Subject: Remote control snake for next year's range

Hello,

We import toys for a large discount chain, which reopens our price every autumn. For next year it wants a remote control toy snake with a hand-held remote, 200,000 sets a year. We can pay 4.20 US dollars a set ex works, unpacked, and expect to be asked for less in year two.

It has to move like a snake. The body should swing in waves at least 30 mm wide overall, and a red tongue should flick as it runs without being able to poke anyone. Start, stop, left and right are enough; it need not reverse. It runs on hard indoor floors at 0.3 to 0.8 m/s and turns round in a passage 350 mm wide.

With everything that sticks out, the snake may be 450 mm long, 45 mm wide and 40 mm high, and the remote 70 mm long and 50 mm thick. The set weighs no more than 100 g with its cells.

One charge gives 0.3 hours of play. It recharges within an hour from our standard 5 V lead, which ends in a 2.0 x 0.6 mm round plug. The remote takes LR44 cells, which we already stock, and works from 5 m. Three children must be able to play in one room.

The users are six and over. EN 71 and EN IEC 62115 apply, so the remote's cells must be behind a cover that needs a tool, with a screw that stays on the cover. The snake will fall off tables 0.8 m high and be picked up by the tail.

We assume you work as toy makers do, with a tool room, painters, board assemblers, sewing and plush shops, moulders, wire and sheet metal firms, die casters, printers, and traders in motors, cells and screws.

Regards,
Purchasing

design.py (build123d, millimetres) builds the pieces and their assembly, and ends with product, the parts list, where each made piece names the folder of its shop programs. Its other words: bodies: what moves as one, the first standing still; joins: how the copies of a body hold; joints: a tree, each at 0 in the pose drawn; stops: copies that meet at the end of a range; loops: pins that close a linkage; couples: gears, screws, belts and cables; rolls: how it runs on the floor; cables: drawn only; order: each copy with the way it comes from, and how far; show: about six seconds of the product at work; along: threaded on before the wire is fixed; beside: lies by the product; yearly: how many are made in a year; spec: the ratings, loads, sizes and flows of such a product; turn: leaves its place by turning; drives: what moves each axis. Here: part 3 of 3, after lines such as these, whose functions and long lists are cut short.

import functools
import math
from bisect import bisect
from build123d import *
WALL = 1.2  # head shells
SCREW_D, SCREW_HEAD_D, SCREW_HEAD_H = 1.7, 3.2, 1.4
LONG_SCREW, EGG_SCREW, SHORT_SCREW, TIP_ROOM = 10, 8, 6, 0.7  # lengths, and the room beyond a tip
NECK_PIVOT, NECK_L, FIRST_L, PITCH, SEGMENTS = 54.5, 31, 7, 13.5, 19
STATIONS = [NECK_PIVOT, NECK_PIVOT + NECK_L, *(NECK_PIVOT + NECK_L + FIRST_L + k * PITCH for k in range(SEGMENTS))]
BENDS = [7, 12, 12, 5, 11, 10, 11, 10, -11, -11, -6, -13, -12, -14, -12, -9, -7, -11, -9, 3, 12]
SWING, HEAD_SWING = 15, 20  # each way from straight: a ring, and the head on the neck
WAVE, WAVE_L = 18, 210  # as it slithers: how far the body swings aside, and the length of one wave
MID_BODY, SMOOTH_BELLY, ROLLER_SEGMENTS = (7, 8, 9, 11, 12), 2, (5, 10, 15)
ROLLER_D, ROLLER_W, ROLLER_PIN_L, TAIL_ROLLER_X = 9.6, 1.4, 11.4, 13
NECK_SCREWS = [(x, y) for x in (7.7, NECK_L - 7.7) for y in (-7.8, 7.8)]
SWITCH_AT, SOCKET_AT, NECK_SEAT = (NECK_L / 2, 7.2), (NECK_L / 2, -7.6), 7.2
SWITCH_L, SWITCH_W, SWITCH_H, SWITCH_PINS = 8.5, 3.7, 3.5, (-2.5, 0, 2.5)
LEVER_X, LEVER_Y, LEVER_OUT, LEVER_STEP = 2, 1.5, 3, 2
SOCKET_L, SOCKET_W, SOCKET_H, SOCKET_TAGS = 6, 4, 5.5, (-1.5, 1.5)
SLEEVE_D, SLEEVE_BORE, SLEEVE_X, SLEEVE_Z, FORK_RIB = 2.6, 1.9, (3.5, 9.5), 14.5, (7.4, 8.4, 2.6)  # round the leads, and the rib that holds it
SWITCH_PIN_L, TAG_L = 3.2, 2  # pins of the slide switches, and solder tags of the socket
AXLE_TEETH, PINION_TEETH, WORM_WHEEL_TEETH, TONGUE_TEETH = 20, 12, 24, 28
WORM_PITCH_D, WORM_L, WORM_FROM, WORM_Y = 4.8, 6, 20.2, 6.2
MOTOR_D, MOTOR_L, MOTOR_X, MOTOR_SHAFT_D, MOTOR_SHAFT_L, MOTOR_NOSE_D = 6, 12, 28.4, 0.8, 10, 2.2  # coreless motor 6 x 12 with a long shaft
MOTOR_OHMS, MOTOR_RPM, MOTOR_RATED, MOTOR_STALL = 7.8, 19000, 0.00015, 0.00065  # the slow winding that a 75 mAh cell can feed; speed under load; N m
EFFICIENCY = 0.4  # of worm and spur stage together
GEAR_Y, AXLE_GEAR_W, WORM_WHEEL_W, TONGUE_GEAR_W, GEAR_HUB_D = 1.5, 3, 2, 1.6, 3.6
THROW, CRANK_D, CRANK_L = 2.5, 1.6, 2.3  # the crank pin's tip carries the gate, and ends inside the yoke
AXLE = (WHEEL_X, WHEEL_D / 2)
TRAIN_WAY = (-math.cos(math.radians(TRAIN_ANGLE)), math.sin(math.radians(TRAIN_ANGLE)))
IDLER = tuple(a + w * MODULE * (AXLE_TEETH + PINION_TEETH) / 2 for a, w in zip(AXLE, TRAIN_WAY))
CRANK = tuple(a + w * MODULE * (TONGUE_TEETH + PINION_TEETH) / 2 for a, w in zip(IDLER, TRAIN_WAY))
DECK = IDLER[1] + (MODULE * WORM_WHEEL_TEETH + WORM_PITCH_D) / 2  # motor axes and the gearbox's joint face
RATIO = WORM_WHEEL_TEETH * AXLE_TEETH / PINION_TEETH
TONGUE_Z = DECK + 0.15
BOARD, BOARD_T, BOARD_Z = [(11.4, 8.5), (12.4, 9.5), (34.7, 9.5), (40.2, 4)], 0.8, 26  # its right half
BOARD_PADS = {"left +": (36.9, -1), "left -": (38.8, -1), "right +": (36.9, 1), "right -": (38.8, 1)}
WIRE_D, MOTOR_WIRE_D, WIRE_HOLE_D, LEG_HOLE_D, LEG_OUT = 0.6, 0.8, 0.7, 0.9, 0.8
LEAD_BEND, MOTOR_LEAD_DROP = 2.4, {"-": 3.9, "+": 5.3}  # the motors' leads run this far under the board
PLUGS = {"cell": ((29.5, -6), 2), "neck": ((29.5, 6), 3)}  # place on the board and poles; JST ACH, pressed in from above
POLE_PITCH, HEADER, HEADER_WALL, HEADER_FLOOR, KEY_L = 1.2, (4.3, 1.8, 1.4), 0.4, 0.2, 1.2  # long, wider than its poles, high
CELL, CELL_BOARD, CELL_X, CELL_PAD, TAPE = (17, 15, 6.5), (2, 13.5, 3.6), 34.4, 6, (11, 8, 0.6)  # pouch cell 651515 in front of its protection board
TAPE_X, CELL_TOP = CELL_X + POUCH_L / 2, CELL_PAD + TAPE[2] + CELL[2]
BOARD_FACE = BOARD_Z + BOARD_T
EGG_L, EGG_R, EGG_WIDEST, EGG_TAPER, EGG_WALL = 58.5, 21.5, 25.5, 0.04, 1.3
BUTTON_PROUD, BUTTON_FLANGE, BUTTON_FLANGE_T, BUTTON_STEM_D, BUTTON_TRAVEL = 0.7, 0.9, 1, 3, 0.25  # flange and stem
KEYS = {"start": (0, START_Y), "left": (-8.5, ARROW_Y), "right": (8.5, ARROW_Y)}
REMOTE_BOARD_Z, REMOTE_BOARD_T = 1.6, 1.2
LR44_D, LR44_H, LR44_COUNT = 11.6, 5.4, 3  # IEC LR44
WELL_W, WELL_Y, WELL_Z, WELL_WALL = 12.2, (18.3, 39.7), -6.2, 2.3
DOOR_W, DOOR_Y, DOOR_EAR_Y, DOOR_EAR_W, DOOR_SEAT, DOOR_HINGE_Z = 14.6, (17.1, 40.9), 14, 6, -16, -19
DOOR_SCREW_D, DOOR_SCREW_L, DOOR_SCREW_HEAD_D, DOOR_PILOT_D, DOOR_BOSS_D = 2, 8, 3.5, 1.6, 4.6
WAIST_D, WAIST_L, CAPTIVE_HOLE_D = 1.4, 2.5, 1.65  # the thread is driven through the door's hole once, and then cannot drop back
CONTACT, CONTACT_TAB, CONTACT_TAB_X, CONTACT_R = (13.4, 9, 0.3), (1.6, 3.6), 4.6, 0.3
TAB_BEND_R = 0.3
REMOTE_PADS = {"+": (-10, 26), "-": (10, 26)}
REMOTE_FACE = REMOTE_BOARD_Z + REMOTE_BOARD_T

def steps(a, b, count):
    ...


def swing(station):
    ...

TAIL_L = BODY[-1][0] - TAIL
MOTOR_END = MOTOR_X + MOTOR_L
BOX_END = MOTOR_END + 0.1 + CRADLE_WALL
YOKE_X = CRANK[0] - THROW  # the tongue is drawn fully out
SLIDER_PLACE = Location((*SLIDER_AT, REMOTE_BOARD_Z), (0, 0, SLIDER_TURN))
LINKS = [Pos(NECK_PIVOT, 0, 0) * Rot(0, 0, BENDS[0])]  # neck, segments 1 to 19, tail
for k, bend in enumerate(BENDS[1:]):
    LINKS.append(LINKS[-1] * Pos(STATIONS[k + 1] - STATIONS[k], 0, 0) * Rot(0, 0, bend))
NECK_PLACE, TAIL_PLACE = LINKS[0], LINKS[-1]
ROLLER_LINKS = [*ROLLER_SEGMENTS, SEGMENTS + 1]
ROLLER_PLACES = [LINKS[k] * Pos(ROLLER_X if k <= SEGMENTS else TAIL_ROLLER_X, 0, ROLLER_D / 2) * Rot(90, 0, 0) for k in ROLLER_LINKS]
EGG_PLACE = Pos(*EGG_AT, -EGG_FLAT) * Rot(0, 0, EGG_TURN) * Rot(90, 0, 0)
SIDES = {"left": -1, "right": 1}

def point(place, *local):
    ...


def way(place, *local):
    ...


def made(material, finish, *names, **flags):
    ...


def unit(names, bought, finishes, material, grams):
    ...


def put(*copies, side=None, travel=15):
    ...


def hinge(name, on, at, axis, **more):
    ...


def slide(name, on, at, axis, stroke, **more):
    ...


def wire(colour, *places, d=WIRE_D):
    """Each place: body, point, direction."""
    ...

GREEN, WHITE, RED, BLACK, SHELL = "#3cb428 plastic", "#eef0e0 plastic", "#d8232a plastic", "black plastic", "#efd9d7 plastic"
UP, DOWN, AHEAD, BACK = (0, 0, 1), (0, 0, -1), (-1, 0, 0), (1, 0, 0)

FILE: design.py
FACE, REAR = way(EGG_PLACE, *UP), way(EGG_PLACE, *DOWN)
OWN_SEGMENTS = [k for k in range(1, SEGMENTS + 1) if k not in MID_BODY]
RINGS = [f"Mid segment-{MID_BODY.index(k) + 1}" if k in MID_BODY else f"Segment {k}-1" for k in range(1, SEGMENTS + 1)]
CHAIN = ["head", "neck", *(f"segment {k}" for k in range(1, SEGMENTS + 1)), "tail"]
LIMITS = [[s * swing(station) - bend for s in (-1, 1)] for station, bend in zip(STATIONS, BENDS)]
SHELLS = ["Head belly-1", "Neck belly-1", *RINGS, "Tail belly-1"]
TRAINS = [(n + 1, name, s) for n, (name, s) in enumerate(SIDES.items())]
BUTTONS = [(n + 1, f"{key} button", f"{key.capitalize()} button-1", at) for n, (key, at) in enumerate(KEYS.items())]
ROLLERS = [(f"rollers {n + 1}", k, place, f"Roller pin-{n + 1}", [f"Roller-{2 * n + 1}", f"Roller-{2 * n + 2}"]) for n, (k, place) in enumerate(zip(ROLLER_LINKS, ROLLER_PLACES))]
BUTTON_CELLS = [f"Button cell-{k + 1}" for k in range(LR44_COUNT)]
REMOTE = ["Egg rear-1", "Egg front-1", "Battery door-1", "Egg screw-1", "Door screw-1", "Remote board-1", "Channel switch-1", "Indicator lamp-1",
          "Infrared emitter-1", "Contact-1", "Contact-2", "Battery spring-1", *BUTTON_CELLS, *(f"Key switch-{n}" for n, *_ in BUTTONS)]
WHEEL_SPEED = MOTOR_RPM / RATIO * 6  # degrees a second: 0.55 m/s at the tyre, less as it slithers


def up_to_pad(name, drop):
    """The end of a lead that comes forward between the motors, drop under the board, and rises into its pad."""
    (x, y), z = BOARD_PADS[name], BOARD_Z - drop
    return [("head", (x + LEAD_BEND, y, z), AHEAD), ("head", (x, y, z + LEAD_BEND), UP), ("head", (x, y, BOARD_FACE), UP)]


def motor_lead(name, s, pole, offset):
    """From the brush cap round the back of the gearbox to the board."""
    y, z, pad_y = s * (WORM_Y + offset), BOARD_Z - MOTOR_LEAD_DROP[pole], BOARD_PADS[f"{name} {pole}"][1]
    return wire("red" if pole == "+" else "blue", ("head", (MOTOR_END - 0.4, y, z), BACK), ("head", (BOX_END, y, z), BACK),
                ("head", (BOX_END + abs(y - pad_y) / 2, (y + pad_y) / 2, z), (0, -s, 0)), ("head", (BOX_END, pad_y, z), AHEAD),
                *up_to_pad(f"{name} {pole}", MOTOR_LEAD_DROP[pole]), d=MOTOR_WIRE_D)


def tag(at, height, x, y=0):
    return at[0] + x, at[1] + y, NECK_SEAT + height


def through_sleeve(y, z):
    return [("neck", (x, y, SLEEVE_Z + z), AHEAD) for x in (SLEEVE_X[1] + 0.3, SLEEVE_X[0] - 0.3)]


def from_tag(at, height):
    """A lead rises from its tag in the neck, and turns toward the middle."""
    s = math.copysign(1, at[1])
    return [("neck", at, UP), ("neck", (at[0] - 0.3, at[1] - s * LEAD_BEND, height), (-0.3, -s, 0))]


def to_plug(name, pole):
    """The end of a lead that climbs behind the motors, and runs forward over the board into its plug."""
    (x, middle), poles = PLUGS[name]
    aside = pole - (poles - 1) / 2
    y, lane = middle + aside * POLE_PITCH, math.copysign(LANE_Y, middle) + aside * LANE_PITCH
    return [*[("head", (at[0], lane, at[1]), (to[0], 0, to[1])) for at, to in LANE],
            ("head", (x + HEADER[0] / 2 + 0.3, y, BOARD_FACE + (HEADER[2] + HEADER_FLOOR) / 2), AHEAD),
            ("head", (x + HEADER[0] / 2, y, BOARD_FACE + (HEADER[2] + HEADER_FLOOR) / 2), AHEAD)]


def from_cell(pole):
    return "head", (CELL_X + CELL[0] - CELL_BOARD[0] / 2, (pole - 0.5) * 2 * POLE_PITCH - LANE_Y, CELL_TOP - 0.4), UP


def remote_lead(colour, s, tab_y, turn_y, pad):
    """From a contact's tab along the well, and back in a loop: the board can lie beside the open shell to be soldered."""
    x, z, on = s * (CONTACT_TAB_X + 0.6), LOOP_Z, math.copysign(1, turn_y - tab_y)
    return wire(colour, ("remote", (s * CONTACT_TAB_X, tab_y, TAB_Z), UP), ("remote", (x, tab_y + on * LEAD_BEND, z), (0, on, 0)), ("remote", (x, turn_y, z), (0, on, 0)),
                ("remote", ((x + pad[0]) / 2, turn_y + on * abs(pad[0] - x) / 2, z), (s, 0, 0)), ("remote", (pad[0], turn_y, z), (0, -on, 0)),
                ("remote", (pad[0], pad[1] + on * LEAD_BEND, z), (0, -on, 0)), ("remote", (*pad, z + LEAD_BEND), UP), ("remote", (*pad, REMOTE_BOARD_Z + 0.1), UP))


OFF_TAG, COMMON_TAG, ON_TAG = (tag(SWITCH_AT, SWITCH_H + SWITCH_PIN_L, x) for x in SWITCH_PINS)
MINUS_TAG, TIP_TAG = (tag(SOCKET_AT, SOCKET_H + TAG_L, x, 1) for x in SOCKET_TAGS)
LANE_Y, LANE_PITCH, LANE = 3.4, 0.7, [((48.4, 19.5), (-0.3, 1)), ((43.5, 25.3), (-1, 0.7)), ((39.5, 27.4), (-1, 0.25))]  # the leads' way to the plugs: x and z, and direction
LOOP_Z, LOOP_TURNS = -2.2, (13.5, 42.5)  # the slack in the remote's leads
TAB_Z = WELL_Z + WALL + TAB_BEND_R / 2 + CONTACT[2]


def slither(phase):
    """The hinges' angles while a wave runs from neck to tail, and grows behind the head."""
    places = [s - NECK_PIVOT for s in (*STATIONS, STATIONS[-1] + TAIL_L / 2)]
    aside = [WAVE * (1 - math.exp(-(3 * s / WAVE_L) ** 2)) * math.sin(2 * math.pi * (s / WAVE_L - phase)) for s in places]
    headings = [0] + [math.degrees(math.asin((aside[k + 1] - aside[k]) / (places[k + 1] - places[k]))) for k in range(len(BENDS))]
    return {name: round(min(max(b - a, 1 - SWING), SWING - 1) - bend, 1) for name, a, b, bend in zip(CHAIN[1:], headings, headings[1:], BENDS)}


product = {
    "name": "Infrared toy snake with egg remote",
    "yearly": 200000,
    "pieces": {
        **made("ABS", GREEN, "Head top", "Neck top", "Neck belly", *(f"Segment {k}" for k in OWN_SEGMENTS), "Mid segment", "Tail top", "Tail belly"),
        **made("ABS", WHITE, "Head belly"),
        **made("TPU", RED, "Tongue"),
        **made("PA6", WHITE, "Worm"),
        **made("PA6", BLACK, "Gearbox frame", "Wheel hub"),
        **made("ABS", BLACK, "Gearbox cover"),
        **made("rubber NBR", "black rubber", "Tyre"),
        **made("acetal (POM)", WHITE, "Idler gear", "Axle gear", "Tongue gear", "Roller"),
        **made("stainless steel 304", "steel", "Half axle", "Idler pin", "Tongue gear pin", "Roller pin"),
        **made("FR4", "green", "Control board", "Remote board"),
        **made("ABS", SHELL, "Egg front", "Egg rear", "Battery door"),
        **made("ABS", RED, "Start button", "Left button", "Right button"),
        **made("brass C260", "nickel", "Contact", set=True),
        **made("spring steel", "nickel", "Battery spring", flexible=True),
        **{name: {"bought": f"TAPPING {SCREW_D}x{length}"} for name, length in
           (("Head screw", LONG_SCREW), ("Board screw", LONG_SCREW), ("Neck screw", SHORT_SCREW), ("Egg screw", EGG_SCREW))},
        "Door screw": {"bought": f"captive tapping screw {DOOR_SCREW_D} x {DOOR_SCREW_L}, pan head, shank waisted to {WAIST_D}", "finish": "zinc steel", "material": "steel", "grams": 0.22,
                       "threads": [{"male": True, "d": DOOR_SCREW_D, "pitch": -0.8, "from": [0, 0, -WAIST_L], "to": [0, 0, -DOOR_SCREW_L]}]},
        **unit(["Motor", "Motor rotor"], "coreless motor 6 x 12, knurled shaft 0.8 x 10, 3.7 V 0.4 W, 24000 rpm", ["nickel", "steel"], "steel", [1.33, 0.07]),
        **unit(["Power switch", "Power switch slider"], "slide switch SPDT, 8.5 x 3.7, 2 mm travel, lever 3", ["zinc steel", BLACK], "steel", [0.24, 0.04]),
        **unit(["Channel switch", "Channel slider"], "slide switch SP3T, 3 positions, 10.6 x 4.4, 2 mm travel, lever 4, right angle", ["zinc steel", BLACK], "steel", [0.46, 0.04]),
        **unit(["Key switch", "Key plunger"], "tactile switch 6 x 6 x 7, surface mount, 1.6 N", [BLACK, BLACK], "PA6", [0.25, 0.05]),
        **unit(["Charging socket"], "DC socket 2.0 x 0.6, 5 V 0.5 A", [BLACK], "PA6", [0.3]),
        **unit(["Lithium cell"], "lithium polymer cell 651515, 3.7 V 75 mAh, 15 C, with protection board and PTC thermistor, rated for 150 mA charging", ["aluminium"], "aluminium", [2.4]),
        **unit(["Cell socket"], "JST ACH header BM02B-ACHSS, 2 poles, 2 A", [BLACK], "PA6", [0.03]),
        **unit(["Cell plug"], "JST ACH plug ACHR-02V-S, 2 poles, 2 A", [WHITE], "PA6", [0.02]),
        **unit(["Neck socket"], "JST ACH header BM03B-ACHSS, 3 poles, 2 A", [BLACK], "PA6", [0.04]),
        **unit(["Neck plug"], "JST ACH plug ACHR-03V-S, 3 poles, 2 A", [WHITE], "PA6", [0.03]),
        **unit(["Cable sleeve"], "PVC cable sleeve 2.6 x 1.9", [BLACK], "PVC", [0.02]),
        **unit(["Cell tape"], "double-sided foam tape pad 11 x 8", ["white foam"], "foam", [0.02]),
        **unit(["Infrared receiver"], "infrared receiver 38 kHz, 2.7 to 5.5 V, round lamp package 5 x 7, three legs", [BLACK], "epoxy", [0.2]),
        **unit(["Chin lamp"], "LED 3 mm red, 20 mA", [RED], "epoxy", [0.12]),
        **unit(["Indicator lamp"], "LED 3 mm red, 20 mA", ["#6e1418 plastic"], "epoxy", [0.12]),
        **unit(["Infrared emitter"], "infrared LED 3 mm, 940 nm, 50 mA", ["#6e3a3c plastic"], "epoxy", [0.12]),
        **unit(["Button cell"], "alkaline cell LR44, 1.5 V 0.11 Ah", ["nickel"], "steel", [1.9]),
    },
    "bodies": {
        "head": ["Head belly-1"],
        **{f"{name} wheel": [f"Wheel hub-{n}", f"Tyre-{n}", f"Half axle-{n}", f"Axle gear-{n}"] for n, name, _ in TRAINS},
        **{f"{name} idler": [f"Idler gear-{n}"] for n, name, _ in TRAINS},
        **{f"{name} rotor": [f"Motor rotor-{n}", f"Worm-{n}"] for n, name, _ in TRAINS},
        "tongue gear": ["Tongue gear-1"], "tongue": ["Tongue-1"],
        "neck": ["Neck belly-1", "Neck top-1", *(f"Neck screw-{k + 1}" for k in range(len(NECK_SCREWS))), "Power switch-1", "Charging socket-1", "Cable sleeve-1"],
        "power": ["Power switch slider-1"],
        **{name: [ring] for name, ring in zip(CHAIN[2:], RINGS)},
        "tail": ["Tail belly-1", "Tail top-1"],
        **{name: [pin, *rollers] for name, _, _, pin, rollers in ROLLERS},
        **{name: [copy, f"Key plunger-{n}"] for n, name, copy, _ in BUTTONS},  # a button lies loose on its plunger
        "remote": REMOTE, "channel": ["Channel slider-1"],
    },
    "joins": [
        # The motors have no join: the board screw draws the gearbox cover down on their cans
        ["Tail top-1", "Tail belly-1", "glue"], ["Cell tape-1", "Head belly-1", "glue"], ["Lithium cell-1", "Cell tape-1", "glue"],
        ["Cable sleeve-1", "Neck belly-1", "glue"], ["Idler pin-1", "Gearbox frame-1", "press"], ["Tongue gear pin-1", "Gearbox frame-1", "press"],
        *[[f"{a}-{n}", f"{b}-{n}", "press"] for n, _, _ in TRAINS
          for a, b in (("Worm", "Motor rotor"), ("Axle gear", "Half axle"), ("Wheel hub", "Half axle"), ("Tyre", "Wheel hub"))],
        ["Infrared receiver-1", "Control board-1", "solder"], ["Chin lamp-1", "Control board-1", "solder"],
        *[join for name in ("Cell", "Neck") for join in ([f"{name} socket-1", "Control board-1", "solder"], [f"{name} plug-1", f"{name} socket-1", "press"])],
        *[[later, earlier, "snap"] for earlier, later in zip(SHELLS[1:], SHELLS[2:])], [RINGS[0], "Neck top-1", "snap"], ["Tail top-1", RINGS[-1], "snap"],
        *[[roller, pin, "press"] for _, _, _, pin, rollers in ROLLERS for roller in rollers],
        *[[copy, "Remote board-1", "solder"] for copy in ("Channel switch-1", "Indicator lamp-1", "Infrared emitter-1", *(f"Key switch-{n}" for n, *_ in BUTTONS))],
        ["Contact-1", "Egg rear-1", "stake"], ["Contact-2", "Egg rear-1", "stake"],  # their tabs are turned over, not upset
        ["Battery spring-1", "Contact-2", "solder"],
    ],
    "joints": [
        *[hinge(f"{name} {part}", "head", (at[0], s * WORM_Y, at[1]), axis) for _, name, s in TRAINS
          for part, at, axis in (("wheel", AXLE, (0, -1, 0)), ("idler", IDLER, (0, -1, 0)), ("rotor", (MOTOR_X, DECK), AHEAD))],
        hinge("tongue gear", "head", (CRANK[0], GEAR_Y, CRANK[1]), (0, -1, 0)),
        slide("tongue", "head", (YOKE_X, 0, TONGUE_Z), BACK, (0, 2 * THROW)),
        *[hinge(name, on, point(place), UP, range=limits) for on, name, place, limits in zip(CHAIN, CHAIN[1:], LINKS, LIMITS)],
        *[hinge(name, CHAIN[k + 1], point(place), way(place, *UP)) for name, k, place, _, _ in ROLLERS],
        slide("power", "neck", point(NECK_PLACE, *SWITCH_AT, NECK_SEAT), way(NECK_PLACE, *AHEAD), (0, LEVER_STEP), holds_by=["Power switch slider-1", "Power switch-1"]),
        slide("remote", "head", point(EGG_PLACE), UP, (0, EGG_L), loose=True),
        *[slide(name, "remote", point(EGG_PLACE, *at, REMOTE_FACE), REAR, (0, BUTTON_TRAVEL)) for _, name, _, at in BUTTONS],
        slide("channel", "remote", point(EGG_PLACE * SLIDER_PLACE), way(EGG_PLACE * SLIDER_PLACE, 0, 1, 0), (-LEVER_STEP, LEVER_STEP), holds_by=["Channel slider-1", "Channel switch-1"]),
    ],
    "stops": [
        *[{"joint": name, "at": at, "between": [later, earlier]} for name, limits, earlier, later in zip(CHAIN[1:], LIMITS, SHELLS, SHELLS[1:]) for at in limits],
        *[{"joint": "power", "at": at, "between": ["Power switch slider-1", "Power switch-1"]} for at in (0, LEVER_STEP)],
        *[{"joint": "channel", "at": at, "between": ["Channel slider-1", "Channel switch-1"]} for at in (-LEVER_STEP, LEVER_STEP)],
        *[{"joint": name, "at": BUTTON_TRAVEL, "between": [f"Key plunger-{n}", f"Key switch-{n}"]} for n, name, _, _ in BUTTONS],
    ],
    "couples": [
        *[{"follows": f"{name} idler", "drive": f"{name} wheel", "ratio": -AXLE_TEETH / PINION_TEETH, "between": [f"Idler gear-{n}", f"Axle gear-{n}"]} for n, name, _ in TRAINS],
        *[{"follows": f"{name} rotor", "drive": f"{name} idler", "ratio": -WORM_WHEEL_TEETH, "between": [f"Worm-{n}", f"Idler gear-{n}"]} for n, name, _ in TRAINS],
        {"follows": "tongue gear", "drive": "right idler", "ratio": -PINION_TEETH / TONGUE_TEETH, "between": ["Tongue gear-1", "Idler gear-2"]},
    ],
    "loops": [{"between": ["tongue", "tongue gear"], "type": "slot", "at": [YOKE_X, 0, CRANK[1]], "axis": [0, 1, 0], "along": list(UP)}],
    "drives": [{"joint": f"{name} wheel", "by": [f"Motor-{n}", f"Motor rotor-{n}"], "rated": MOTOR_RATED * RATIO * EFFICIENCY,
                "peak": MOTOR_STALL * RATIO * EFFICIENCY, "speed": WHEEL_SPEED} for n, name, _ in TRAINS],

    "rolls": {"along": list(AHEAD), "wheels": [[f"{name} wheel", f"Tyre-{n}"] for n, name, _ in TRAINS]},  # the rollers run too, each along its own ring
    # Snake: one rail of 3.7 V from the protected cell, 0.25 A running and 0.5 A stalled (the motors get their pulses in turn).
    # The cell plugs into J1 and the neck's three leads into J4. The slide switch joins the cell's minus either to the board (ON) or to the socket (OFF).
    # Charging: 5 V from the socket feeds the charger U3, which gives the cell 0.15 A up to 4.2 V; the snake charges only when it is off.
    # Q1 and Q2 drive the left and the right motor, each on two leads; the receiver U2 and the chin lamp D3 are soldered to the board.
    # The start button stops the drives, and the slide switch cuts them off; so does U1 when the shunt R5 shows a stalled motor for 1 s.
    # Remote: one rail of 4.5 V, 50 mA, from three LR44 by two leads; keys, channel switch, emitter and indicator are soldered to its board.
    "cables": [
        *[motor_lead(name, s, pole, offset) for _, name, s in TRAINS for pole, offset in (("+", 0.5), ("-", -0.5))],
        wire("red", from_cell(0), *to_plug("cell", 0)),
        wire("black", from_cell(1), *to_plug("cell", 1)),
        wire("yellow", *from_tag(TIP_TAG, SLEEVE_Z + 2.4), *through_sleeve(-0.4, 0.25), *to_plug("neck", 0)),
        wire("black", *from_tag(COMMON_TAG, SLEEVE_Z + 1.4), *through_sleeve(0, -0.45), *to_plug("neck", 1)),
        wire("blue", *from_tag(ON_TAG, SLEEVE_Z + 2.2), *through_sleeve(0.4, 0.25), *to_plug("neck", 2)),
        wire("black", ("neck", OFF_TAG, UP), ("neck", (SWITCH_AT[0] - 2, 0.5, 19), (0.1, -1, 0)), ("neck", MINUS_TAG, DOWN)),
        remote_lead("red", -1, WELL_Y[1] + 1, LOOP_TURNS[0], REMOTE_PADS["+"]),
        remote_lead("black", 1, WELL_Y[0] - 1, LOOP_TURNS[1], REMOTE_PADS["-"]),
    ],
    "order": [
        *[{"group": f"{name} wheel", "steps": [put(f"Wheel hub-{n}"), put(f"Tyre-{n}", side=(0, s, 0)), put(f"Half axle-{n}", side=(0, -s, 0))]} for n, name, s in TRAINS],
        *[{"group": f"{name} motor", "steps": [put(f"Motor-{n}", f"Motor rotor-{n}"), put(f"Worm-{n}", side=AHEAD)]} for n, name, _ in TRAINS],
        {"group": "control", "steps": [put("Control board-1"), put("Cell socket-1", "Neck socket-1", side=UP), put("Infrared receiver-1", side=UP), put("Chin lamp-1", side=DOWN)]},
        {"group": "gearbox", "steps": [
            put("Gearbox frame-1"), put("Tongue gear-1", side=DOWN), put("Tongue gear pin-1", side=(0, 1, 0)),
            {**put("Idler gear-1", "Idler gear-2"), "path": [[-TRAIN_WAY[0], 0, -TRAIN_WAY[1]], [0, 0, -15]]}, put("Idler pin-1", side=(0, 1, 0), travel=25),
            put("Axle gear-1", "Axle gear-2", side=(-TRAIN_WAY[0], 0, -TRAIN_WAY[1])), *[put(f"@{name} wheel", side=(0, s, 0)) for _, name, s in TRAINS],
            *[put(f"@{name} motor", side=UP) for _, name, _ in TRAINS], put("Tongue-1", side=UP), put("Gearbox cover-1", side=UP), put("@control", side=UP, travel=20),
            put("Board screw-1", side=UP)]},
        # Switch, socket, sleeve and plug are wired on the bench, and go into the neck as one harness
        {"group": "neck", "steps": [put("Neck belly-1"), put("Power switch-1", "Power switch slider-1", side=UP), put("Charging socket-1", "Cable sleeve-1", side=UP),
                                    put("Neck top-1", side=UP), put(*(f"Neck screw-{k + 1}" for k in range(len(NECK_SCREWS))), side=DOWN)]},
        *[{"group": name, "steps": [put(pin), put(rollers[0], side=way(place, *UP)), put(rollers[1], side=way(place, *DOWN))]} for name, _, place, pin, rollers in ROLLERS],
        {"group": "tail", "steps": [put("Tail belly-1"), put(f"@{ROLLERS[-1][0]}", side=UP), put("Tail top-1", side=UP)]},
        {"group": "minus pole", "steps": [put("Contact-2"), put("Battery spring-1", side=UP)]},
        {"group": "battery well", "steps": [put("Egg rear-1"), put("Contact-1", side=REAR, travel=25), put("@minus pole", side=REAR, travel=25)]},
        {"group": "keyboard", "steps": [put("Remote board-1"), *[put(f"Key switch-{n}", f"Key plunger-{n}", side=FACE) for n, *_ in BUTTONS], put("Indicator lamp-1", side=FACE),
                                        put("Infrared emitter-1", side=REAR), put("Channel switch-1", "Channel slider-1", side=REAR)]},
        {"group": "remote", "steps": [
            put("Egg front-1"), put(*(copy for _, _, copy, _ in BUTTONS), side=REAR, travel=25), put("@keyboard", side=REAR), put("@battery well", side=REAR),
            put("Egg screw-1", side=REAR, travel=30),
            *[put(cell, side=REAR) for cell in BUTTON_CELLS],
            {**put("Battery door-1"), "turn": {"at": point(EGG_PLACE, 0, DOOR_Y[1], DOOR_HINGE_Z), "axis": way(EGG_PLACE, *BACK), "angle": 20},
             "path": [way(EGG_PLACE, 0, -0.8, -0.7), way(EGG_PLACE, 0, -4, -15)]},
            put("Door screw-1", side=REAR)]},
        put("Head belly-1"), put("Cell tape-1", side=UP, travel=25), put("Lithium cell-1", side=UP, travel=25), put("@gearbox", side=UP, travel=30), put("@neck", side=UP, travel=25),
        put("Neck plug-1", side=UP), put("Cell plug-1", side=UP), put("Head top-1", side=UP, travel=30), put(*(f"Head screw-{k + 1}" for k in range(4)), side=DOWN, travel=25),
        *[put(copy, side=way(LINKS[k], *BACK)) for k, link in enumerate([*RINGS, "@tail"], 1)
          for copy in [link, *(f"@{name}" for name, ring, *_ in ROLLERS[:-1] if ring == k)]],
        put("@remote", side=FACE, travel=30),
    ],
    "show": [
        {"move": {"remote": EGG_L}, "seconds": 0.6}, {"move": {"start button": BUTTON_TRAVEL}, "seconds": 0.3}, {"move": {"start button": 0}, "seconds": 0.3},
        *[{"move": {"roll": round(WAVE_L * phase, 1), **slither(phase), **{name: round(math.degrees(2 * WAVE_L * phase / ROLLER_D)) for name, *_ in ROLLERS}},
           "seconds": 0.4, "steady": True} for phase in steps(0, 1.75, 14)[1:]],
    ],
    "beside": ["Egg rear-1"],
    "spec": {"grams": 90, "volts": 3.7, "watts": 0.9, "run_hours": 0.3},  # the mass is an estimate: 68 g of snake, 22 g of remote
}
